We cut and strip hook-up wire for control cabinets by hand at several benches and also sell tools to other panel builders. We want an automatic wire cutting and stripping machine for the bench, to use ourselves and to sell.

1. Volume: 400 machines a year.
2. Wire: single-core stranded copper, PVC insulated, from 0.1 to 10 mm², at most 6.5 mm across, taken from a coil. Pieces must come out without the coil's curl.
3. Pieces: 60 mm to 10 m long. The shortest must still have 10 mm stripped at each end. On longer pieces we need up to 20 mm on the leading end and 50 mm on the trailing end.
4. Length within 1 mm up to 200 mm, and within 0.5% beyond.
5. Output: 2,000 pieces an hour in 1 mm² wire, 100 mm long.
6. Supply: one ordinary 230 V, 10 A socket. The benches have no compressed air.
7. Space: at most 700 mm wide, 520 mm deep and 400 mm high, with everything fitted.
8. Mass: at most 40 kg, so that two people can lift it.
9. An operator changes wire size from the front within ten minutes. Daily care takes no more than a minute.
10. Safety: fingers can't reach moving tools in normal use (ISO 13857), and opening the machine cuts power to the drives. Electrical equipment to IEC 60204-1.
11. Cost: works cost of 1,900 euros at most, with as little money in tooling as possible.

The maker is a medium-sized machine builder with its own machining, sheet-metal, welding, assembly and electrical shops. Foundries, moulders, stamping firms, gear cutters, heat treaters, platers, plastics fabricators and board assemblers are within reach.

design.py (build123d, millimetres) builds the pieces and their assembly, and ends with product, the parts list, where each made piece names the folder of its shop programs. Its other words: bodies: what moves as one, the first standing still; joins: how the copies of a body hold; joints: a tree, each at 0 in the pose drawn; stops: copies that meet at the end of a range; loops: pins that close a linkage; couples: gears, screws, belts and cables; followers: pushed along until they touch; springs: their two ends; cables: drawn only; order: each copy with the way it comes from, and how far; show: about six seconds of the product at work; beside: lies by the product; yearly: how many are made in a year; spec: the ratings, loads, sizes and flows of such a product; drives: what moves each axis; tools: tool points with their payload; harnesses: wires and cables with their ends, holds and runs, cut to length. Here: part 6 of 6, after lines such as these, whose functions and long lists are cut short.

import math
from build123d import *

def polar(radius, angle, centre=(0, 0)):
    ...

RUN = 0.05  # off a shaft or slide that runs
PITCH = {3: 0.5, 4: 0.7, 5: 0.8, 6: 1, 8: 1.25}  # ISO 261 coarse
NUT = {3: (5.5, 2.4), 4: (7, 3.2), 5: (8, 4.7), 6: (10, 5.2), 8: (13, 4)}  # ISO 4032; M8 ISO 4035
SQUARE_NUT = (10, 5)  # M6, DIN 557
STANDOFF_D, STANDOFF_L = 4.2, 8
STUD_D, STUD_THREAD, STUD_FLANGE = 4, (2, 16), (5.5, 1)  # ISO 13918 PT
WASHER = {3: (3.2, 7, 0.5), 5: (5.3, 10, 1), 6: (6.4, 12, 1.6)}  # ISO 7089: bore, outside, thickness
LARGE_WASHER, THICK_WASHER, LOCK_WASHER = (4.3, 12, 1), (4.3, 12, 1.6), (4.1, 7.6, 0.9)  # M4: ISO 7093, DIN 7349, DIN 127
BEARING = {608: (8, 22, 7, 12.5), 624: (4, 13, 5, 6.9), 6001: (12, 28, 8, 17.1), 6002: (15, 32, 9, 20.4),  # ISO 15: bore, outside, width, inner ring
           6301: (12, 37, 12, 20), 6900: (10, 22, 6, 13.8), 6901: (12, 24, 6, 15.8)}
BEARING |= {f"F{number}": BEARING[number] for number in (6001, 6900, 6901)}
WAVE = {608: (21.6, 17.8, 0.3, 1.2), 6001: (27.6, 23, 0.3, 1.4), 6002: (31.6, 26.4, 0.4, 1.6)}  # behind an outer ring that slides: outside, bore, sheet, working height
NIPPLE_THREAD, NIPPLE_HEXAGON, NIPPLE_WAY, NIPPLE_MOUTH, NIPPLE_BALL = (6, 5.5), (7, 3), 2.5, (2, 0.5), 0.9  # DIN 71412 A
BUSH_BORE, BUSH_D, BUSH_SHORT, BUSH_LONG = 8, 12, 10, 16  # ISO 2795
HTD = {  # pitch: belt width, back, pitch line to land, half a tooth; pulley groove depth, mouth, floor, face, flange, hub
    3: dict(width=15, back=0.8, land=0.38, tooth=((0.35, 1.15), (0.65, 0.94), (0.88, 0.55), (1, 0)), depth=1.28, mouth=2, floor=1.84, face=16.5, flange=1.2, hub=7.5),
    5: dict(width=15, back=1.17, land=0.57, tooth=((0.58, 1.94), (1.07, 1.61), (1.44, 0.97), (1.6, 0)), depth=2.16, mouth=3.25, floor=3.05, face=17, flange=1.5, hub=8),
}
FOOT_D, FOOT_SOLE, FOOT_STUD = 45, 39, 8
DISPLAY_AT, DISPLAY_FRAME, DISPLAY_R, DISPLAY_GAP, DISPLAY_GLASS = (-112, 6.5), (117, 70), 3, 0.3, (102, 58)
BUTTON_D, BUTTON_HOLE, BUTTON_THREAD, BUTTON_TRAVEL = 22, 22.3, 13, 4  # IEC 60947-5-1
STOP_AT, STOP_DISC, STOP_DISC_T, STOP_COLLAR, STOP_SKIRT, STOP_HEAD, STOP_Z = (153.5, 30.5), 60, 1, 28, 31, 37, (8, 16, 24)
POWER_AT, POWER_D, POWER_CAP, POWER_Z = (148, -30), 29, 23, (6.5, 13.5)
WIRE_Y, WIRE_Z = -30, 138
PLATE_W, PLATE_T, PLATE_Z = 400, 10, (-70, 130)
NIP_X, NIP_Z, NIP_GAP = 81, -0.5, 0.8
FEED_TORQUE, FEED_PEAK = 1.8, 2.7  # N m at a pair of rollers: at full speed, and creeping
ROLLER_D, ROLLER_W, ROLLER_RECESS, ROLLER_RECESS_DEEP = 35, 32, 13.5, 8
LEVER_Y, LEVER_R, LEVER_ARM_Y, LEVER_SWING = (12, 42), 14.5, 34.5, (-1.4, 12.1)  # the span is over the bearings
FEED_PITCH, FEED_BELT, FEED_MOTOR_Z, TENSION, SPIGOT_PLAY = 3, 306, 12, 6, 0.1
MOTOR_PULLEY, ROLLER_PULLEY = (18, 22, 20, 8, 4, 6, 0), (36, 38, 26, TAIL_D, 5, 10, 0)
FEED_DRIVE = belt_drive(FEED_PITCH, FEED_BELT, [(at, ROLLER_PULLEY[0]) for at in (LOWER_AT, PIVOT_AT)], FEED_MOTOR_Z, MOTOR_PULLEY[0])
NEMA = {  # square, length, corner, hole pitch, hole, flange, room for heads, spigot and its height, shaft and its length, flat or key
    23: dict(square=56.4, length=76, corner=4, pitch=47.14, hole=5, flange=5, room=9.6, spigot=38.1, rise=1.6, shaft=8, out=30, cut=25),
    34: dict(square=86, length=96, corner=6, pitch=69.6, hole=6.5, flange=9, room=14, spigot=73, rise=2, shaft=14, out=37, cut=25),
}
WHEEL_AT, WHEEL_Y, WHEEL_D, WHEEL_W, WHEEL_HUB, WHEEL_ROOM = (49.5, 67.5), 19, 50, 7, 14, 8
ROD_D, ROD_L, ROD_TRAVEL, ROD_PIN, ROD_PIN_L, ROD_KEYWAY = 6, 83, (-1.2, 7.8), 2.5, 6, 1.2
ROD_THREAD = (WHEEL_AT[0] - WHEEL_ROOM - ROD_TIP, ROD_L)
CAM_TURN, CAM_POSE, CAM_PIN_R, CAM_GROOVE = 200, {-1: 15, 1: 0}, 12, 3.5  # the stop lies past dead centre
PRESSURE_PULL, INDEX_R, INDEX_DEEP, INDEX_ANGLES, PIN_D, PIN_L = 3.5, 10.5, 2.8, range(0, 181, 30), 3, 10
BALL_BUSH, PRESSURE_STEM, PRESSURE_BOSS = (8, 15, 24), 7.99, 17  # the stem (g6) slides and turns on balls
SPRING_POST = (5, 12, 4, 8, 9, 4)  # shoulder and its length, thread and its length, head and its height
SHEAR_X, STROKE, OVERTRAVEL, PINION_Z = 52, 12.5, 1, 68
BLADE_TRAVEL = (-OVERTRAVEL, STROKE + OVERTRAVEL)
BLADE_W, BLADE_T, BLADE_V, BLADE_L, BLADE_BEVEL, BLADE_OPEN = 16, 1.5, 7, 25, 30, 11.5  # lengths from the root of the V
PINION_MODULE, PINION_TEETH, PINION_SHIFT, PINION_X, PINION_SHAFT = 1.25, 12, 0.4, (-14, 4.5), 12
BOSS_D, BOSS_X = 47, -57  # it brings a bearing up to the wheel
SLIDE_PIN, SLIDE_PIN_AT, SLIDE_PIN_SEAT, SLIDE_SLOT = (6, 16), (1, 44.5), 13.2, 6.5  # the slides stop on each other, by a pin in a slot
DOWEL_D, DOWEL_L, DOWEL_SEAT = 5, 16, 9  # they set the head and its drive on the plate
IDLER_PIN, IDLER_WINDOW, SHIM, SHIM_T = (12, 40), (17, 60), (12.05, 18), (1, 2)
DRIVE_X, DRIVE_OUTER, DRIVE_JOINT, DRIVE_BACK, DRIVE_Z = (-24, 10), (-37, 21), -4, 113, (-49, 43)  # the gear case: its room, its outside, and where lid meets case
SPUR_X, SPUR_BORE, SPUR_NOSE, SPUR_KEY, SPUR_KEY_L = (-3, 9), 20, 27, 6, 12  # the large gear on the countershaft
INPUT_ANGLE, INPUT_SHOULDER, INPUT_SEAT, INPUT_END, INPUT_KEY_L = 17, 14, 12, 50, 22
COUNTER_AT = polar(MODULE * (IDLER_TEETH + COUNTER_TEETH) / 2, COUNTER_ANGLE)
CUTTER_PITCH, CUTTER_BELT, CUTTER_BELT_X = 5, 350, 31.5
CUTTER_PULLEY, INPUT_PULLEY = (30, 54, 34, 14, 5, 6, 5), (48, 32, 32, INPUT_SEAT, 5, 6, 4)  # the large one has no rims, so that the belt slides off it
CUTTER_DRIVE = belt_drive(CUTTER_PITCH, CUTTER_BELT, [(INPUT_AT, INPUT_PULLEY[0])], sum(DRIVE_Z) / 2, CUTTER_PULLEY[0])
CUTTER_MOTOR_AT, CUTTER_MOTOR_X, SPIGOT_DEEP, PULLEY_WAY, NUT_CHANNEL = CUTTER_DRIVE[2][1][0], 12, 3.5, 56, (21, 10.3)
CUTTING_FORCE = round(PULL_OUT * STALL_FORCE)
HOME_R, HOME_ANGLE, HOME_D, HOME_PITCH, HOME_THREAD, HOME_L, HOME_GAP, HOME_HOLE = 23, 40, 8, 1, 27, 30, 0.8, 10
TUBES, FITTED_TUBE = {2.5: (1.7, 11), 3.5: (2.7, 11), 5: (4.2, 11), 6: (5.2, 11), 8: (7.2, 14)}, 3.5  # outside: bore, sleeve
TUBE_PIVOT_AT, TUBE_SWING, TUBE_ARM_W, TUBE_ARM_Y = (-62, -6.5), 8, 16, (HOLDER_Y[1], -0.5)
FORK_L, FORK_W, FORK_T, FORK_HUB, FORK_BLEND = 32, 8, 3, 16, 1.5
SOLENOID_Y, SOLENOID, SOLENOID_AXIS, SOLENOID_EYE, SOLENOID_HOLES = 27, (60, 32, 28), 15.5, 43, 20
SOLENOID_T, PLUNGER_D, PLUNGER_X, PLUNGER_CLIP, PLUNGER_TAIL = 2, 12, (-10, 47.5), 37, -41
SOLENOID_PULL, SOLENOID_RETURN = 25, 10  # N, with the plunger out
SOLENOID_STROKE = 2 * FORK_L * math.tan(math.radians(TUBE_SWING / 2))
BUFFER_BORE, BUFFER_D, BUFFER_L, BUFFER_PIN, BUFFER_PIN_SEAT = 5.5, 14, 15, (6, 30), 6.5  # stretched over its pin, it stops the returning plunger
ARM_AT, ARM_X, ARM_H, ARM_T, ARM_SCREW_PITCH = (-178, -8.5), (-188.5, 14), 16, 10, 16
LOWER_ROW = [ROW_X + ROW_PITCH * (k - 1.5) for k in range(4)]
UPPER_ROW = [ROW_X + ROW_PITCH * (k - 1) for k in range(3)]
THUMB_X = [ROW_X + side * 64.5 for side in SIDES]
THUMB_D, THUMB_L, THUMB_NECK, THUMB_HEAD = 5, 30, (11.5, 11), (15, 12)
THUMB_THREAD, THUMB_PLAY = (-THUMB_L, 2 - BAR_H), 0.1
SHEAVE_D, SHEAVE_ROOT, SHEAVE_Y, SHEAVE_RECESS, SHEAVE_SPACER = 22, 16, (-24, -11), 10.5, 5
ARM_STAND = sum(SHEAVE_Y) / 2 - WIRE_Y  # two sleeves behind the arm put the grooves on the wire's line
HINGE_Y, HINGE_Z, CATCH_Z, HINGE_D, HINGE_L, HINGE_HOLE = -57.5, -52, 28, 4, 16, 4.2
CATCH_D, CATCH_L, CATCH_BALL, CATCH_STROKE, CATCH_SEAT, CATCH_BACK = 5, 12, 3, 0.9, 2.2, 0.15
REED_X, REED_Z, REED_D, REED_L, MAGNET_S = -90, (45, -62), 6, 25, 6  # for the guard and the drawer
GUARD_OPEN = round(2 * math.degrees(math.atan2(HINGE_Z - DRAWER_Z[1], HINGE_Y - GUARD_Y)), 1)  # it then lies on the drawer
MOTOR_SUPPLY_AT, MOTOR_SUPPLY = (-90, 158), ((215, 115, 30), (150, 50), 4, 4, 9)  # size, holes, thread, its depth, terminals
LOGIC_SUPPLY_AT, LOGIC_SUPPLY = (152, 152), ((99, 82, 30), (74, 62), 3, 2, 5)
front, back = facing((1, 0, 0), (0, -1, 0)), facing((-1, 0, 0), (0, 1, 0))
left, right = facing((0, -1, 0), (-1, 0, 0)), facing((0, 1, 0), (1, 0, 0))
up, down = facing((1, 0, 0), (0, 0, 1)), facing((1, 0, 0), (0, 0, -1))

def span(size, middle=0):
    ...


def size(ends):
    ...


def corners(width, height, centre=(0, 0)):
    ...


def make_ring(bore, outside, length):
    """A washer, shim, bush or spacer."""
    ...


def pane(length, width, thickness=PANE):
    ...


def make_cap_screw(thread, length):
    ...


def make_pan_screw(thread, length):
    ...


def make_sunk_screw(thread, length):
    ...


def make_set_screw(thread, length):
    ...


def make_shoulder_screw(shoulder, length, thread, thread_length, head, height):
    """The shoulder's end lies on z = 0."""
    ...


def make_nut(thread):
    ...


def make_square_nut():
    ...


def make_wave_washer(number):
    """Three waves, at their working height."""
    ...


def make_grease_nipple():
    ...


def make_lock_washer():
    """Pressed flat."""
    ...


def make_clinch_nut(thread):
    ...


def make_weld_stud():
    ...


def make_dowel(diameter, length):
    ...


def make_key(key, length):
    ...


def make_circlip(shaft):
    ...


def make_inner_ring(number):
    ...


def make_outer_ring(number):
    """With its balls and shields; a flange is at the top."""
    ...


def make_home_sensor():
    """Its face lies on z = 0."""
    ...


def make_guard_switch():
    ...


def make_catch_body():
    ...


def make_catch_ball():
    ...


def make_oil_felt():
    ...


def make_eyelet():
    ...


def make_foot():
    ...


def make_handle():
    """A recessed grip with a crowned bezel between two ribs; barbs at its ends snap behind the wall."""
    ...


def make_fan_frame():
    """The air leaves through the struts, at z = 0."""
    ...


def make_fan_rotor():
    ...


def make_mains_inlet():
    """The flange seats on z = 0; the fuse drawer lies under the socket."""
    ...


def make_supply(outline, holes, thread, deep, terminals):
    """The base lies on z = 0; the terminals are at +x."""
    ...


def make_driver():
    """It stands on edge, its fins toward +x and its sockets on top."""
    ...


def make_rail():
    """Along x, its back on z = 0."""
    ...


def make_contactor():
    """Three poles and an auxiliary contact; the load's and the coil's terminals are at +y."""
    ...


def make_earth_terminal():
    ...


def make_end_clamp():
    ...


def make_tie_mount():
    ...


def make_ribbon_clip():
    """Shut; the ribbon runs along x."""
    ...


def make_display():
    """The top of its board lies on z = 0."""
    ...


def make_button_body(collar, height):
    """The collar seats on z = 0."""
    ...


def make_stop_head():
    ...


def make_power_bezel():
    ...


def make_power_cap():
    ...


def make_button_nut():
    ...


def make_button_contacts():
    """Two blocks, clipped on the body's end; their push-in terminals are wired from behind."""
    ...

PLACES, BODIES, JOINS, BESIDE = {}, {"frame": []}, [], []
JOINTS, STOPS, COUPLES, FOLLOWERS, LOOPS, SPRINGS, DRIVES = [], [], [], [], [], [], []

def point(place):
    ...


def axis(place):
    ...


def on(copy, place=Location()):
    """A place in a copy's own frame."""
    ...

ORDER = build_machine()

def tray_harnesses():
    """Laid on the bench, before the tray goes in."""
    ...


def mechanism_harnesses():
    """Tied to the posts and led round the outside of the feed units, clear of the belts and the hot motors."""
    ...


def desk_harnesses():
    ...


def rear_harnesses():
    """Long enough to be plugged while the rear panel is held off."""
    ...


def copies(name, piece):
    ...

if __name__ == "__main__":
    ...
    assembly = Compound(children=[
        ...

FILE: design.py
        *copies("Plunger buffer", make_ring(BUFFER_BORE, BUFFER_D, BUFFER_L)),  # Plunger buffer
        *copies("Home sensor", make_home_sensor()),  # Home sensor
        *copies("Home sensor nut", make_nut(HOME_D)),  # Home sensor nut
        *copies("Guard switch", make_guard_switch()),  # Guard switch
        *copies("Guard magnet", pane(MAGNET_S, MAGNET_S, MAGNET_S)),  # Guard magnet
        *copies("Ball catch", make_catch_body()),  # Ball catch
        *copies("Ball catch ball", make_catch_ball()),  # Ball catch ball
        *copies("Eyelet", make_eyelet()),  # Eyelet
        *copies("Foot", make_foot()),  # Foot
        *copies("Handle", make_handle()),  # Handle
        *copies("Fan", make_fan_frame()),  # Fan
        *copies("Fan rotor", make_fan_rotor()),  # Fan rotor
        *copies("Mains inlet", make_mains_inlet()),  # Mains inlet
        *copies("Motor supply", make_supply(*MOTOR_SUPPLY)),  # Motor supply
        *copies("Logic supply", make_supply(*LOGIC_SUPPLY)),  # Logic supply
        *copies("Stepper driver", make_driver()),  # Stepper driver
        *copies("Mounting rail", make_rail()),  # Mounting rail
        *copies("Contactor", make_contactor()),  # Contactor
        *copies("Earth terminal", make_earth_terminal()),  # Earth terminal
        *copies("End clamp", make_end_clamp()),  # End clamp
        *copies("Tie mount", make_tie_mount()),  # Tie mount
        *copies("Ribbon clip", make_ribbon_clip()),  # Ribbon clip
        *copies("Display", make_display()),  # Display
        *copies("Display glass", pane(*DISPLAY_GLASS, 1)),  # Display glass
        *copies("Stop disc", make_ring(BUTTON_HOLE, STOP_DISC, STOP_DISC_T)),  # Stop disc
        *copies("Stop button", make_button_body(STOP_COLLAR, STOP_Z[0])),  # Stop button
        *copies("Stop button head", make_stop_head()),  # Stop button head
        *copies("Stop button nut", make_button_nut()),  # Stop button nut
        *copies("Stop button contacts", make_button_contacts()),  # Stop button contacts
        *copies("Power button", make_button_body(POWER_D, POWER_Z[0])),  # Power button
        *copies("Power button cap", make_power_cap()),  # Power button cap
        *copies("Power button bezel", make_power_bezel()),  # Power button bezel
        *copies("Power button nut", make_button_nut()),  # Power button nut
        *copies("Power button contacts", make_button_contacts()),  # Power button contacts
        *copies("Bearing 624 outer", make_outer_ring(624)),  # Bearing 624 outer
        *copies("Bearing 624 inner", make_inner_ring(624)),  # Bearing 624 inner
        *copies("Bearing 6900 outer", make_outer_ring(6900)),  # Bearing 6900 outer
        *copies("Bearing 6900 inner", make_inner_ring(6900)),  # Bearing 6900 inner
        *copies("Bearing 6901 outer", make_outer_ring(6901)),  # Bearing 6901 outer
        *copies("Bearing 6901 inner", make_inner_ring(6901)),  # Bearing 6901 inner
        *copies("Bearing F6900 outer", make_outer_ring("F6900")),  # Bearing F6900 outer
        *copies("Bearing F6900 inner", make_inner_ring("F6900")),  # Bearing F6900 inner
        *copies("Bearing F6901 outer", make_outer_ring("F6901")),  # Bearing F6901 outer
        *copies("Bearing F6901 inner", make_inner_ring("F6901")),  # Bearing F6901 inner
        *copies("Bearing F6001 outer", make_outer_ring("F6001")),  # Bearing F6001 outer
        *copies("Bearing F6001 inner", make_inner_ring("F6001")),  # Bearing F6001 inner
        *copies("Bearing 608 outer", make_outer_ring(608)),  # Bearing 608 outer
        *copies("Bearing 608 inner", make_inner_ring(608)),  # Bearing 608 inner
        *copies("Bearing 6001 outer", make_outer_ring(6001)),  # Bearing 6001 outer
        *copies("Bearing 6001 inner", make_inner_ring(6001)),  # Bearing 6001 inner
        *copies("Bearing 6301 outer", make_outer_ring(6301)),  # Bearing 6301 outer
        *copies("Bearing 6301 inner", make_inner_ring(6301)),  # Bearing 6301 inner
        *copies("Bearing 6002 outer", make_outer_ring(6002)),  # Bearing 6002 outer
        *copies("Bearing 6002 inner", make_inner_ring(6002)),  # Bearing 6002 inner
        *copies("Ball bush", make_ring(*BALL_BUSH)),  # Ball bush
        *copies("Bush 8x10", make_ring(BUSH_BORE, BUSH_D, BUSH_SHORT)),  # Bush 8x10
        *copies("Bush 8x16", make_ring(BUSH_BORE, BUSH_D, BUSH_LONG)),  # Bush 8x16
        *copies("Dowel 12x40", make_dowel(*IDLER_PIN)),  # Dowel 12x40
        *copies("Spring post", make_shoulder_screw(*SPRING_POST)),  # Spring post
        *copies("Circlip 12", make_circlip(PINION_SHAFT)),  # Circlip 12
        *copies("Oil felt", make_oil_felt()),  # Oil felt
        *copies("Key 3x16", make_key(3, 16)),  # Key 3x16
        *copies("Key 4x28", make_key(4, 28)),  # Key 4x28
        *copies("Key 4x22", make_key(INPUT_PULLEY[6], INPUT_KEY_L)),  # Key 4x22
        *copies("Key 6x12", make_key(SPUR_KEY, SPUR_KEY_L)),  # Key 6x12
        *copies("Shim 12x1", make_ring(*SHIM, SHIM_T[0])),  # Shim 12x1
        *copies("Shim 12x2", make_ring(*SHIM, SHIM_T[1])),  # Shim 12x2
        *copies("Arm spacer", make_ring(5.3, 12, ARM_STAND)),  # Arm spacer
        *copies("Roller spacer", make_ring(4.3, 7, SHEAVE_SPACER)),  # Roller spacer
        *copies("Thick washer M4", make_ring(*THICK_WASHER)),  # Thick washer M4
        *copies("Roller washer", make_ring(*LARGE_WASHER)),  # Roller washer
        *copies("Washer M3", make_ring(*WASHER[3])),  # Washer M3
        *copies("Washer M5", make_ring(*WASHER[5])),  # Washer M5
        *copies("Washer M6", make_ring(*WASHER[6])),  # Washer M6
        *copies("Lock washer M4", make_lock_washer()),  # Lock washer M4
        *copies("Wave washer M8", make_ring(8.4, 16, 0.5)),  # Wave washer M8
        *copies("Wave washer 608", make_wave_washer(608)),  # Wave washer 608
        *copies("Wave washer 6001", make_wave_washer(6001)),  # Wave washer 6001
        *copies("Wave washer 6002", make_wave_washer(6002)),  # Wave washer 6002
        *copies("Grease nipple", make_grease_nipple()),  # Grease nipple
        *copies("Cap screw M3x8", make_cap_screw(3, 8)),  # Cap screw M3x8
        *copies("Cap screw M3x16", make_cap_screw(3, 16)),  # Cap screw M3x16
        *copies("Cap screw M3x25", make_cap_screw(3, 25)),  # Cap screw M3x25
        *copies("Cap screw M4x16", make_cap_screw(4, 16)),  # Cap screw M4x16
        *copies("Cap screw M4x20", make_cap_screw(4, 20)),  # Cap screw M4x20
        *copies("Cap screw M4x70", make_cap_screw(4, 70)),  # Cap screw M4x70
        *copies("Cap screw M5x12", make_cap_screw(5, 12)),  # Cap screw M5x12
        *copies("Cap screw M5x16", make_cap_screw(5, 16)),  # Cap screw M5x16
        *copies("Cap screw M5x20", make_cap_screw(5, 20)),  # Cap screw M5x20
        *copies("Cap screw M5x25", make_cap_screw(5, 25)),  # Cap screw M5x25
        *copies("Cap screw M5x30", make_cap_screw(5, 30)),  # Cap screw M5x30
        *copies("Cap screw M5x60", make_cap_screw(5, 60)),  # Cap screw M5x60
        *copies("Cap screw M6x20", make_cap_screw(6, 20)),  # Cap screw M6x20
        *copies("Blade screw M3x5", make_cap_screw(3, 5)),  # Blade screw M3x5
        *copies("Roller screw M4x10", make_cap_screw(4, 10)),  # Roller screw M4x10
        *copies("Pan screw M3x3", make_pan_screw(3, 3)),  # Pan screw M3x3
        *copies("Pan screw M3x4", make_pan_screw(3, 4)),  # Pan screw M3x4
        *copies("Pan screw M3x6", make_pan_screw(3, 6)),  # Pan screw M3x6
        *copies("Pan screw M4x5", make_pan_screw(4, 5)),  # Pan screw M4x5
        *copies("Pan screw M4x8", make_pan_screw(4, 8)),  # Pan screw M4x8
        *copies("Pan screw M4x35", make_pan_screw(4, 35)),  # Pan screw M4x35
        *copies("Sunk screw M3x8", make_sunk_screw(3, 8)),  # Sunk screw M3x8
        *copies("Sunk screw M5x10", make_sunk_screw(5, 10)),  # Sunk screw M5x10
        *copies("Set screw M3x5", make_set_screw(3, 5)),  # Set screw M3x5
        *copies("Set screw M4x4", make_set_screw(4, 4)),  # Set screw M4x4
        *copies("Set screw M4x5", make_set_screw(4, 5)),  # Set screw M4x5
        *copies("Set screw M4x6", make_set_screw(4, 6)),  # Set screw M4x6
        *copies("Set screw M4x10", make_set_screw(4, 10)),  # Set screw M4x10
        *copies("Set screw M5x6", make_set_screw(5, 6)),  # Set screw M5x6
        *copies("Set screw M5x10", make_set_screw(5, 10)),  # Set screw M5x10
        *copies("Set screw M8x25", make_set_screw(8, 25)),  # Set screw M8x25
        *copies("Nut M3", make_nut(3)),  # Nut M3
        *copies("Nut M4", make_nut(4)),  # Nut M4
        *copies("Nut M6", make_nut(6)),  # Nut M6
        *copies("Square nut M6", make_square_nut()),  # Square nut M6
        *copies("Clinch nut M3", make_clinch_nut(3)),  # Clinch nut M3
        *copies("Clinch nut M4", make_clinch_nut(4)),  # Clinch nut M4
        *copies("Clinch nut M5", make_clinch_nut(5)),  # Clinch nut M5
        *copies("Clinch nut M6", make_clinch_nut(6)),  # Clinch nut M6
        *copies("Stand-off M3x8", make_ring(3, STANDOFF_D, STANDOFF_L)),  # Stand-off M3x8
        *copies("Earth stud", make_weld_stud()),  # Earth stud
        *copies("Dowel 2.5x6", make_dowel(ROD_PIN, ROD_PIN_L)),  # Dowel 2.5x6
        *copies("Dowel 3x10", make_dowel(PIN_D, PIN_L)),  # Dowel 3x10
        *copies("Dowel 4x16", make_dowel(HINGE_D, HINGE_L)),  # Dowel 4x16
        *copies("Dowel 5x16", make_dowel(DOWEL_D, DOWEL_L)),  # Dowel 5x16
        *copies("Dowel 6x16", make_dowel(*SLIDE_PIN)),  # Dowel 6x16
        *copies("Dowel 6x30", make_dowel(*BUFFER_PIN)),  # Dowel 6x30
    ])

# ---- The product
DC01, S235, C45, ALUMINIUM = "steel DC01", "mild steel S235", "steel C45", "aluminium 6061-T6"
FREE_CUTTING, CASE_HARDENING = "free-cutting steel 11SMnPb30", "case-hardening steel 16MnCr5"
BEARING_STEEL, HARD_ALUMINIUM = "bearing steel 100Cr6", "aluminium 7075-T6"
CASE_PAINT, LEGEND_PAINT, BLACK = "#e4e3dc paint", "#2a5a8c paint", "blackened steel"
FEED_MOTOR = "stepper motor NEMA 23, 76 long, flange tapped M5, flatted shaft 8 x 30, 1.9 N m at 2.8 A"
CUTTER_MOTOR = "stepper motor NEMA 34, 96 long, shaft 14 with key, 7 N m at 5.5 A"
SOLENOID_UNIT = "open-frame pull solenoid 24 V 30 W at 25% duty, 60 x 32 x 28, 25 N at 4.5 mm, with return spring of 10 N"
HOME_SENSOR = "inductive sensor M8 x 1 with lock nut, flush, 1.5 mm, PNP 24 V, 30 long, with cable"
FLANGED_6900, FLANGED_6901 = "flanged ball bearing F6900 ZZ, 10 x 22 x 6", "flanged ball bearing F6901 ZZ, 12 x 24 x 6"
FLANGED_6001 = "flanged ball bearing F6001 ZZ, 12 x 28 x 8"
BALL_CATCH = "ball plunger M5 x 12, slot, steel, light spring, 3 to 6 N"
FAN = "axial fan with brushless motor and closed corners, 80 x 80 x 25, 24 V 2.4 W, 64 m3/h"
DISPLAY = "TFT display module 4.5 inch, serial, 5 V 1.2 W"
STOP_BUTTON = "emergency stop button 22 mm, low 37 mm head, twist release, 2 NC, 240 V 6 A"
POWER_BUTTON = "industrial push button 22 mm, latching, flush, 1 NO 240 V 6 A, lit blue 24 V"


def made(name, material, finish, **more):
    return name, {"folder": name.lower().replace(" ", "_").replace(".", "_"), "material": material, "finish": finish, **more}


def bought(name, what, finish=None, material=None, grams=None, **more):
    given = {"finish": finish, "material": material, "grams": grams}
    return name, {"bought": what, **{word: value for word, value in given.items() if value}, **more}


def thread(male, diameter, start, end, place=Location(), pitch=None):
    return {"male": male, "d": diameter, "pitch": pitch or PITCH[diameter], "from": point(place * Pos(0, 0, start)), "to": point(place * Pos(0, 0, end))}


def base_threads(holes, diameter, deep):
    return [thread(False, diameter, 0, deep, Pos(*at)) for at in corners(*holes)]


def timing_pulley(name, pitch, sizes, grams):
    teeth, _, hub, bore, screw, _, key = sizes
    threads = [thread(False, screw, bore / 2, hub / 2, way(0, 0, HTD[pitch]["hub"] / 2)) for way in (right, back)]
    what = f"timing pulley HTD {pitch}M, {teeth} teeth, {HTD[pitch]['width']} mm belt, bore {bore}" + ", keyway" * bool(key)
    return bought(name, what, "aluminium", "aluminium 6061", grams, threads=threads)


def timing_belt(name, drive, grams):
    pitch, length, _ = drive
    what = f"timing belt round-tooth {pitch} mm, {HTD[pitch]['width']} wide, endless, {length} long, {length // pitch} teeth"
    return bought(name, what, "black rubber", "rubber", grams, flexible=True)


def hardened_dowel(diameter, length, grams):
    return bought(f"Dowel {diameter}x{length}", f"hardened dowel pin {diameter} m6 x {length}, steel, ISO 8734", "ground steel", "hardened steel, 60 HRC", grams)


def wave_washer(number, newtons, grams):
    outside, bore, sheet, _ = WAVE[number]
    return bought(f"Wave washer {number}", f"wave spring washer for bearing {number}, {outside} x {bore} x {sheet}, {newtons} N", "steel", "spring steel", grams, flexible=True)


def mate(copy, standard, place):
    return [copy, standard, point(on(copy, place)), axis(on(copy, place))]


def fed(length, diameter=ROLLER_D):
    """Degrees of a roller for that length of wire."""
    return round(math.degrees(2 * length / diameter))


def drawn_in(length):
    """The inlet rollers pull the wire through the straightener."""
    hands = [-1] * len(LOWER_ROW) + [1] * len(UPPER_ROW)
    return {"inlet feed": fed(length), **{f"straightener roller {k}": hand * fed(length, SHEAVE_ROOT) for k, hand in enumerate(hands, 1)}}


LARGEST_WIRE, COPPER_SHEAR, INSULATION_CUT, STRIP_PULL = 10, 200, 300, 80  # mm2, N/mm2, N, N
WIRE_MOMENT = 300  # N mm, to bend the largest wire
STRIP, PIECE, BITE = 10, 250, BLADE_OPEN - 1

product = {
    "name": "Automatic wire cutting and stripping machine",
    "yearly": 400,
    "pieces": dict([
        made("Case floor", DC01, CASE_PAINT),
        made("Case wall", DC01, CASE_PAINT),
        made("Window frame", DC01, CASE_PAINT),
        made("Case top", DC01, CASE_PAINT),
        made("Panel frame", DC01, CASE_PAINT),
        made("Rear panel", DC01, CASE_PAINT),
        made("Electrics tray", "galvanised steel DX51D", "zinc steel"),
        made("Controller board", "FR4", "green plastic"),
        made("Key board", "FR4", "green plastic"),
        made("Control panel", DC01, "black paint"),
        made("Panel foil", "PET", "#3c6fa3 plastic"),
        made("Rule", "aluminium 5052-H32", "aluminium"),
        made("Mechanism plate", ALUMINIUM, "aluminium", threads=[thread(False, REED_D, 0, PLATE_T, back(REED_X, 0, z)) for z in REED_Z]),
        made("Inlet legend plate", "aluminium 5052-H32", LEGEND_PAINT),
        made("Outlet legend plate", "aluminium 5052-H32", LEGEND_PAINT),
        made("Feed roller", C45, BLACK),
        made("Small feed roller", C45, BLACK),
        made("Lower shaft", C45, BLACK),
        made("Upper shaft", C45, BLACK),
        made("Pivot shaft", C45, BLACK),
        made("Feed gear", C45, BLACK),
        made("Inlet lever", ALUMINIUM, "aluminium"),
        made("Outlet lever", ALUMINIUM, "aluminium"),
        made("Post", FREE_CUTTING, "zinc steel"),
        made("Inlet motor plate", ALUMINIUM, "aluminium"),
        made("Outlet motor plate", ALUMINIUM, "aluminium"),
        made("Motor carrier", ALUMINIUM, "aluminium"),

        made("Gap wheel", ALUMINIUM, "#e07b12 anodised aluminium", threads=[thread(False, ROD_D, *span(WHEEL_ROOM - 2 * RUN))]),
        made("Gap block", "brass C360", "brass"),
        made("Gap rod", C45, "steel", threads=[thread(True, ROD_D, *ROD_THREAD)]),
        made("Lift knob", "brass C360", "chrome"),
        made("Lift cam", C45, BLACK),
        made("Pressure knob", "stainless steel 420", "stainless steel"),
        made("Pressure crank", FREE_CUTTING, BLACK),
        made("Roller spring", "spring steel", "phosphated steel"),
        made("Knob spring", "spring steel", "phosphated steel"),
        made("Cutter block", C45, BLACK),
        made("Keeper", C45, BLACK),
        made("Lower slide", CASE_HARDENING, BLACK),
        made("Front rack", CASE_HARDENING, BLACK),
        made("Upper slide", CASE_HARDENING, BLACK),
        made("Blade", "high-speed steel M2", "steel"),
        made("Pinion shaft", CASE_HARDENING, "steel"),
        made("Cutter wheel", CASE_HARDENING, BLACK),
        made("Cutter cover", DC01, "#eeeef0 paint"),
        made("Idler", CASE_HARDENING, BLACK),
        made("Countershaft", CASE_HARDENING, BLACK),
        made("Counter gear", CASE_HARDENING, BLACK),
        made("Input shaft", CASE_HARDENING, BLACK),
        made("Gear case", ALUMINIUM, "aluminium"),
        made("Gear case lid", ALUMINIUM, "aluminium", threads=[thread(False, HOME_D, DRIVE_OUTER[0], DRIVE_X[0], Pos(*polar(HOME_R, HOME_ANGLE)), HOME_PITCH)]),
        *[made(f"Guide tube {diameter}", "stainless steel 420", "stainless steel") for diameter in TUBES],
        *[made(f"Tube sleeve {diameter}", "stainless steel 304", "stainless steel") for diameter in TUBES],
        made("Tube stem", "stainless steel 304", "stainless steel"),
        made("Tube arm", S235, "nickel"),
        made("Tube holder", S235, "nickel"),
        made("Tube shaft", FREE_CUTTING, "nickel"),
        made("Tube fork", C45, BLACK),
        made("Solenoid bracket", "galvanised steel DX51D", "zinc steel"),
        made("Straightener arm", HARD_ALUMINIUM, "aluminium", threads=[thread(False, THUMB_D, *span(ARM_H), Pos(x, -ARM_T / 2)) for x in THUMB_X]),
        made("Straightener bar", ALUMINIUM, "aluminium"),
        made("Straightener roller", C45, "chrome"),
        made("Thumb screw", "stainless steel 303", "stainless steel", threads=[thread(True, THUMB_D, *THUMB_THREAD)]),
        made("Bar spring", "spring steel", "phosphated steel"),
        made("Eyelet holder", ALUMINIUM, "aluminium"),
        made("Inlet cheek", ALUMINIUM, "aluminium"),
        made("Outlet cheek", ALUMINIUM, "aluminium"),
        made("Entry guide", "stainless steel 303", "stainless steel"),
        made("Guard front", "acrylic", "clear"),
        made("Guard inlet top", "acrylic", "clear"),
        made("Guard outlet top", "acrylic", "clear"),
        made("Guard wing", "acrylic", "clear"),
        made("Drawer face", "acrylic", "clear"),
        made("Drawer side", "acrylic", "clear"),
        made("Drawer floor", "acrylic", "clear"),
        made("Drawer runner", "acrylic", "clear"),
        bought("Feed motor", FEED_MOTOR, "black paint", "laminated steel", 1041, threads=base_threads(2 * [NEMA[23]["pitch"]], 5, -NEMA[23]["flange"])),
        bought("Feed motor shaft", FEED_MOTOR, "steel", "stainless steel 303", 13),
        bought("Cutter motor", CUTTER_MOTOR, "black paint", "laminated steel", 2752),
        bought("Cutter motor shaft", CUTTER_MOTOR, "steel", "stainless steel 303", 48),
        timing_pulley("Feed motor pulley", FEED_PITCH, MOTOR_PULLEY, 13),
        timing_pulley("Roller pulley", FEED_PITCH, ROLLER_PULLEY, 50),
        timing_pulley("Cutter motor pulley", CUTTER_PITCH, CUTTER_PULLEY, 100),
        timing_pulley("Input pulley", CUTTER_PITCH, INPUT_PULLEY, 205),
        timing_belt("Feed belt", FEED_DRIVE, 10),
        timing_belt("Cutter belt", CUTTER_DRIVE, 17.8),
        bought("Solenoid", SOLENOID_UNIT, "zinc steel", "zinc steel", 210, threads=[thread(False, 3, 0, SOLENOID_T, Pos(x, 0)) for x in span(SOLENOID_HOLES)]),
        bought("Solenoid plunger", SOLENOID_UNIT, "steel", "nickel-plated steel", 50),
        bought("Solenoid spring", SOLENOID_UNIT, "steel", "spring steel", 1.3),
        bought("Plunger buffer", "polyurethane rubber buffer sleeve 5.5 x 14 x 15, 80 Shore A", "black rubber", "rubber PU", 2.3),
        bought("Home sensor", HOME_SENSOR, "nickel", "brass, nickel plated", 12, threads=[thread(True, HOME_D, -HOME_THREAD, 0, pitch=HOME_PITCH)]),
        bought("Home sensor nut", HOME_SENSOR, "nickel", "brass, nickel plated", 3.2, threads=[thread(False, HOME_D, 0, NUT[HOME_D][1], pitch=HOME_PITCH)]),
        bought("Guard switch", "reed switch in a threaded barrel M6 x 25, NO, 24 V 0.5 A, with leads", "nickel", "brass, nickel plated", 6, threads=[thread(True, REED_D, 0, REED_L)]),
        bought("Guard magnet", "block magnet 6 x 6 x 6, N35", "nickel", "neodymium", 1.6),
        bought("Ball catch", BALL_CATCH, "steel", "mild steel", 1.4, threads=[thread(True, CATCH_D, -CATCH_L, 0)]),
        bought("Ball catch ball", BALL_CATCH, "steel", "hardened steel", 0.11),
        bought("Eyelet", "ceramic wire guide eyelet, bore 8, shank 12, flange 19", "#e58fc4 plastic", "alumina", 5),
        bought("Foot", "rubber foot with stud 45 x 50, M6 x 8, 40 kg", "black rubber", "rubber", 95, threads=[thread(True, 6, 0, FOOT_STUD)]),
        bought("Handle", "recessed pull handle 105 x 44, snap-in, for 1.5 mm sheet, 300 N", "#b9bdc2 plastic", "ABS", 37),
        bought("Fan", FAN, "black plastic", "pbt, glass-filled", 43.5),
        bought("Fan rotor", FAN, "dark grey plastic", "pbt, glass-filled", 30),
        bought("Mains inlet", "IEC appliance inlet C14, 10 A, with fuse T5 A, screwed, 4.8 mm tabs", "black plastic", "pa6", 18),
        bought("Motor supply", "enclosed power supply 48 V 350 W, 7.3 A, 215 x 115 x 30", "aluminium", "aluminium", 760, threads=base_threads(*MOTOR_SUPPLY[1:4])),
        bought("Logic supply", "enclosed power supply 24 V 50 W, 2.2 A, 99 x 82 x 30", "aluminium", "aluminium", 230, threads=base_threads(*LOGIC_SUPPLY[1:4])),
        bought("Stepper driver", "two-phase stepper driver 20 to 80 V, 7 A peak, 5 A rms, step and direction, 118 x 75.5 x 34", "black paint", "aluminium", 300),
        bought("Mounting rail", "top-hat rail TH35 x 7.5, IEC 60715, slotted, 90 long", "zinc steel", "zinc steel", 29),
        bought("Contactor", "rail contactor with three 9 A poles and one auxiliary contact, 24 V DC 4 W coil, 45 x 58 x 78.5", "grey plastic", "PA6-GF30", 130),
        bought("Earth terminal", "rail terminal 2.5 mm2 24 A, protective earth", "#6fae3a plastic", "pa6", 7.3),
        bought("End clamp", "end clamp for rail TH35, spring clip, 6 wide", "grey plastic", "pa6", 5),
        bought("Tie mount", "cable tie mount 19 x 19, self-adhesive", "white plastic", "pa6", 0.9),
        bought("Ribbon clip", "flat cable clip for 16 ways, self-adhesive", "grey plastic", "pa6", 2),
        bought("Display", DISPLAY, "black plastic", "FR4", 95),
        bought("Display glass", DISPLAY, "#8b7ff0 plastic", "glass", 15),
        bought("Stop disc", "emergency stop legend disc 60, hole 22", "#e3dc25 plastic", "ABS", 2.5),
        bought("Stop button", STOP_BUTTON, "#f5a800 plastic", "pa6", 14, threads=[thread(True, BUTTON_D, -BUTTON_THREAD, 0, pitch=1.5)]),
        bought("Stop button head", STOP_BUTTON, "#c9252b plastic", "pa6", 14),
        bought("Stop button nut", STOP_BUTTON, "grey plastic", "pa6", 4, threads=[thread(False, BUTTON_D, 0, 6, pitch=1.5)]),
        bought("Stop button contacts", STOP_BUTTON, "grey plastic", "pa6", 28),
        bought("Power button", POWER_BUTTON, "black plastic", "pa6", 14, threads=[thread(True, BUTTON_D, -BUTTON_THREAD, 0, pitch=1.5)]),
        bought("Power button cap", POWER_BUTTON, "#4fb4ff plastic", "pc", 3),
        bought("Power button bezel", POWER_BUTTON, "chrome", "aluminium", 4),
        bought("Power button nut", POWER_BUTTON, "grey plastic", "pa6", 4, threads=[thread(False, BUTTON_D, 0, 6, pitch=1.5)]),
        bought("Power button contacts", POWER_BUTTON, "grey plastic", "pa6", 28),
        bought("Bearing 624 outer", "BEARING 624"),
        bought("Bearing 624 inner", "BEARING 624"),
        bought("Bearing 6900 outer", "BEARING 6900"),
        bought("Bearing 6900 inner", "BEARING 6900"),
        bought("Bearing 6901 outer", "BEARING 6901"),
        bought("Bearing 6901 inner", "BEARING 6901"),
        bought("Bearing F6900 outer", FLANGED_6900, "steel", BEARING_STEEL, 8.2),
        bought("Bearing F6900 inner", FLANGED_6900, "steel", BEARING_STEEL, 3.1),
        bought("Bearing F6901 outer", FLANGED_6901, "steel", BEARING_STEEL, 8.6),
        bought("Bearing F6901 inner", FLANGED_6901, "steel", BEARING_STEEL, 3.6),
        bought("Bearing F6001 outer", FLANGED_6001, "steel", BEARING_STEEL, 17),
        bought("Bearing F6001 inner", FLANGED_6001, "steel", BEARING_STEEL, 7),
        bought("Bearing 608 outer", "BEARING 608"),
        bought("Bearing 608 inner", "BEARING 608"),
        bought("Bearing 6001 outer", "BEARING 6001"),
        bought("Bearing 6001 inner", "BEARING 6001"),
        bought("Bearing 6301 outer", "BEARING 6301"),
        bought("Bearing 6301 inner", "BEARING 6301"),
        bought("Bearing 6002 outer", "BEARING 6002"),
        bought("Bearing 6002 inner", "BEARING 6002"),
        bought("Ball bush", "linear and rotary ball bushing ST 8 x 15 x 24", "steel", BEARING_STEEL, 16),
        bought("Bush 8x10", "sintered bronze bush 8 x 12 x 10", "bronze", "sintered bronze", 4.15),
        bought("Bush 8x16", "sintered bronze bush 8 x 12 x 16", "bronze", "sintered bronze", 6.64),
        bought("Spring post", "shoulder screw 5 x 12, M4, 12.9", BLACK, "alloy steel", 4, threads=[thread(True, 4, -8, -2)]),
        bought("Circlip 12", "shaft circlip DIN 471 12 x 1, groove 11.5 x 1.1", BLACK, "spring steel", 0.5, flexible=True),
        bought("Oil felt", "oiling felt, punched disc 6 x 3", "felt", "felt", 0.03),
        bought("Key 3x16", "parallel key DIN6885 A 3 x 3 x 16, steel C45", "steel", C45, 1.1),
        bought("Key 4x28", "parallel key DIN6885 A 4 x 4 x 28, steel C45", "steel", C45, 3.4),
        bought("Key 4x22", "parallel key DIN6885 A 4 x 4 x 22, steel C45", "steel", C45, 2.6),
        bought("Key 6x12", "parallel key DIN6885 A 6 x 6 x 12, steel C45", "steel", C45, 3),
        bought("Shim 12x1", "shim ring DIN 988 12 x 18 x 1", "steel", "steel", 1.1),
        bought("Shim 12x2", "shim ring DIN 988 12 x 18 x 2", "steel", "steel", 2.2),
        bought("Arm spacer", "spacer sleeve 5.3 x 12 x 12.5, aluminium", "aluminium", "aluminium 6061", 3.1),
        bought("Roller spacer", "spacer sleeve 4.3 x 7 x 5, steel", "zinc steel", "steel", 0.9),
        bought("Thick washer M4", "thick washer DIN 7349 M4, 12 x 1.6, zinc steel", "zinc steel", "steel", 1.2),
        bought("Roller washer", "large washer ISO7093 M4, 12 x 1, blackened steel", BLACK, "steel", 0.77),
        bought("Washer M3", "ISO7089 M3", BLACK),
        bought("Washer M5", "ISO7089 M5"),
        bought("Washer M6", "ISO7089 M6"),
        bought("Lock washer M4", "spring lock washer M4, DIN 127 B, 4.1 x 7.6 x 0.9", "zinc steel", "spring steel", 0.2),
        bought("Wave washer M8", "DIN137 M8"),
        wave_washer(608, 30, 0.28),
        wave_washer(6001, 40, 0.43),
        wave_washer(6002, 50, 0.74),
        bought("Grease nipple", "grease nipple M6, DIN 71412 A, straight", "zinc steel", "zinc steel", 3.1, threads=[thread(True, 6, -NIPPLE_THREAD[1], 0)]),
        bought("Cap screw M3x8", "ISO4762 M3x8", "nickel"),
        bought("Cap screw M3x16", "ISO4762 M3x16", "nickel"),
        bought("Cap screw M3x25", "ISO4762 M3x25", "nickel"),
        bought("Cap screw M4x16", "ISO4762 M4x16", "nickel"),
        bought("Cap screw M4x20", "ISO4762 M4x20", "nickel"),
        bought("Cap screw M4x70", "ISO4762 M4x70", "nickel"),
        bought("Cap screw M5x12", "ISO4762 M5x12", "nickel"),
        bought("Cap screw M5x16", "ISO4762 M5x16", "nickel"),
        bought("Cap screw M5x20", "ISO4762 M5x20", "nickel"),
        bought("Cap screw M5x25", "ISO4762 M5x25", "nickel"),
        bought("Cap screw M5x30", "ISO4762 M5x30", "nickel"),
        bought("Cap screw M5x60", "ISO4762 M5x60", "nickel"),
        bought("Cap screw M6x20", "ISO4762 M6x20", "nickel"),
        bought("Blade screw M3x5", "ISO4762 M3x5", BLACK),
        bought("Roller screw M4x10", "ISO4762 M4x10", BLACK),
        bought("Pan screw M3x3", "ISO7045 M3x3", "nickel"),
        bought("Pan screw M3x4", "ISO7045 M3x4", "nickel"),
        bought("Pan screw M3x6", "ISO7045 M3x6", "nickel"),
        bought("Pan screw M4x5", "ISO7045 M4x5", "nickel"),
        bought("Pan screw M4x8", "ISO7045 M4x8", "nickel"),
        bought("Pan screw M4x35", "ISO7045 M4x35", "nickel"),
        bought("Sunk screw M3x8", "ISO10642 M3x8", "nickel"),
        bought("Sunk screw M5x10", "ISO10642 M5x10", "nickel"),
        bought("Set screw M3x5", "ISO4026 M3x5"),
        bought("Set screw M4x4", "ISO4026 M4x4"),
        bought("Set screw M4x5", "ISO4026 M4x5"),
        bought("Set screw M4x6", "ISO4026 M4x6"),
        bought("Set screw M4x10", "ISO4026 M4x10"),
        bought("Set screw M5x6", "ISO4026 M5x6"),
        bought("Set screw M5x10", "ISO4026 M5x10"),
        bought("Set screw M8x25", "ISO4026 M8x25"),
        bought("Nut M3", "ISO4032 M3"),
        bought("Nut M4", "ISO4032 M4"),
        bought("Nut M6", "ISO4032 M6"),
        bought("Square nut M6", "square nut M6, DIN 557, 10 x 10 x 5", "zinc steel", "zinc steel", 2.9, threads=[thread(False, 6, 0, SQUARE_NUT[1])]),
        bought("Clinch nut M3", "CLINCH M3"),
        bought("Clinch nut M4", "CLINCH M4"),
        bought("Clinch nut M5", "CLINCH M5"),
        bought("Clinch nut M6", "CLINCH M6"),
        bought("Stand-off M3x8", "STANDOFF M3x8"),
        bought("Earth stud", "weld stud M4 x 16, ISO 13918 PT, steel 4.8, copper plated", "copper plated steel", S235, 1.35, threads=[thread(True, STUD_D, *STUD_THREAD)]),
        hardened_dowel(ROD_PIN, ROD_PIN_L, 0.23),
        hardened_dowel(PIN_D, PIN_L, 0.55),
        bought("Dowel 4x16", "ISO2338 4x16"),
        bought("Dowel 5x16", "ISO2338 5x16"),
        hardened_dowel(*SLIDE_PIN, 3.5),
        hardened_dowel(*BUFFER_PIN, 6.6),
        hardened_dowel(*IDLER_PIN, 35),
    ]),
    "bodies": BODIES,
    "joins": JOINS,  # set screws, and the screws of rollers, blades, rack, motors and solenoid, also have thread locker
    "joints": JOINTS,
    "stops": STOPS,
    "loops": LOOPS,
    "couples": COUPLES,
    "followers": FOLLOWERS,
    "springs": SPRINGS,
    "drives": DRIVES,
    "beside": BESIDE,
    "tools": [{"on": "Blade-1", "at": [SHEAR_X, WIRE_Y, WIRE_Z + BLADE_OPEN], "payload_kg": 0}],
    # Mains, 230 V, 4 A at most: fused inlet (T5 A), the power button in the live core, then the 24 V 2.2 A supply, and through the
    #   contactor the 48 V 7.3 A supply. Earth goes to the rear panel's stud, from it to the desk and the rail's terminals, and on to floor, supplies and mechanism.
    # 48 V: through the contactor's third pole to three drivers; four leads to the inlet and outlet motors (2.8 A a phase) and the cutter motor (5 A).
    #   The drivers bear 80 V: if all three motors are stopped dead with the pole open, their 1.9 J lift the drivers' own 1400 uF to 71 V at most.
    # 24 V: the controller, and from it the solenoid (1.25 A), fan (0.1 A), home sensor and the power button's lamp. The contactor's coil (0.17 A)
    #   lies in series with the switches of guard and drawer and the stop button's first contact. Each of them blocks the step pulses at once,
    #   without the processor, and parts the drivers from the supply. The contactor's mirror contact must have closed before a new start.
    # Signals: step, direction and enable to each driver; the stop button's second contact; a ribbon to the key board;
    #   5 V and a serial line to the display.
    "cables": [],
    "harnesses": [*rear_harnesses(), *tray_harnesses(), *mechanism_harnesses(), *desk_harnesses()],
    "order": ORDER,
    "show": [
        {"move": {"guard": GUARD_OPEN, "inlet lift knob": CAM_TURN - CAM_POSE[-1], "outlet lift knob": CAM_TURN}, "seconds": 0.7},
        {"move": {"guard": 0, "inlet lift knob": 0, "outlet lift knob": 0}, "seconds": 0.7},
        {"move": drawn_in(STRIP), "seconds": 0.25},
        {"move": {"blades": BITE}, "seconds": 0.35},
        {"move": drawn_in(0), "seconds": 0.25},
        {"move": {"blades": 0}, "seconds": 0.3},
        {"move": {**drawn_in(PIECE), "outlet feed": fed(PIECE), "fan": 3600}, "seconds": 1.1},
        {"move": {"blades": STROKE}, "seconds": 0.4},
        {"move": {"blades": 0}, "seconds": 0.3},
        {"move": {"solenoid": SOLENOID_STROKE}, "seconds": 0.25},
        {"move": {"outlet feed": fed(PIECE - STRIP)}, "seconds": 0.3},
        {"move": {"blades": BITE}, "seconds": 0.35},
        {"move": {"outlet feed": fed(PIECE + NIP_X)}, "seconds": 0.5},
        {"move": {"blades": 0, "solenoid": 0}, "seconds": 0.35},
    ],
    "spec": {
        "grams": 32000,
        "volts": 230,
        "watts": 450,
        "size": [None, 465, 350],
        "mates": [*[mate(f"Motor carrier-{k}", "NEMA 23 mount", down(0, 0, 0)) for k in (1, 2)],
                  mate("Gear case-1", "NEMA 34 mount", down(*CUTTER_MOTOR_AT, CUTTER_MOTOR_X)), ["Control panel-1", "22 hole"],
                  mate("Cutter block-1", "housing seat 6301", left(BOSS_X + BEARING[6301][2], 0, PINION_Z)),
                  mate("Gear case-1", "housing seat 6002", down(*COUNTER_AT, DRIVE_X[1] + BEARING[6002][2])),
                  ["Pinion shaft-1", "keyed shaft 12"], ["Cutter wheel-1", "keyed hub 12"], ["Input shaft-1", "keyed shaft 12"], ["Counter gear-1", "keyed hub 20"],
                  ["Lower shaft-1", "keyed shaft 10"], ["Upper shaft-1", "keyed shaft 10"], ["Feed roller-1", "keyed hub 10"]],
        "work": [{"drive": "blades", "by": "motor", "out": "lower blade", "travel": size(BLADE_TRAVEL),
                  "newtons": 2 * (COPPER_SHEAR * LARGEST_WIRE + INSULATION_CUT), "rated": 2 * CUTTING_FORCE},  # both blades together
                 {"drive": "inlet feed", "by": "motor", "out": "inlet upper roller", "travel": 360, "newtons": STRIP_PULL * ROLLER_D / 2, "rated": 1000 * FEED_TORQUE},
                 {"drive": "solenoid", "by": "motor", "out": "guide tube", "travel": TUBE_SWING,
                  "newtons": WIRE_MOMENT + SOLENOID_RETURN * FORK_L, "rated": SOLENOID_PULL},  # by a magnet, against its spring
                 {"drive": "inlet lift knob", "by": "hand", "out": "inlet lever", "travel": LEVER_SWING[1]}],
        "loads": [{"joint": "blades", "newtons": CUTTING_FORCE}],  # between the two blades
    },
}
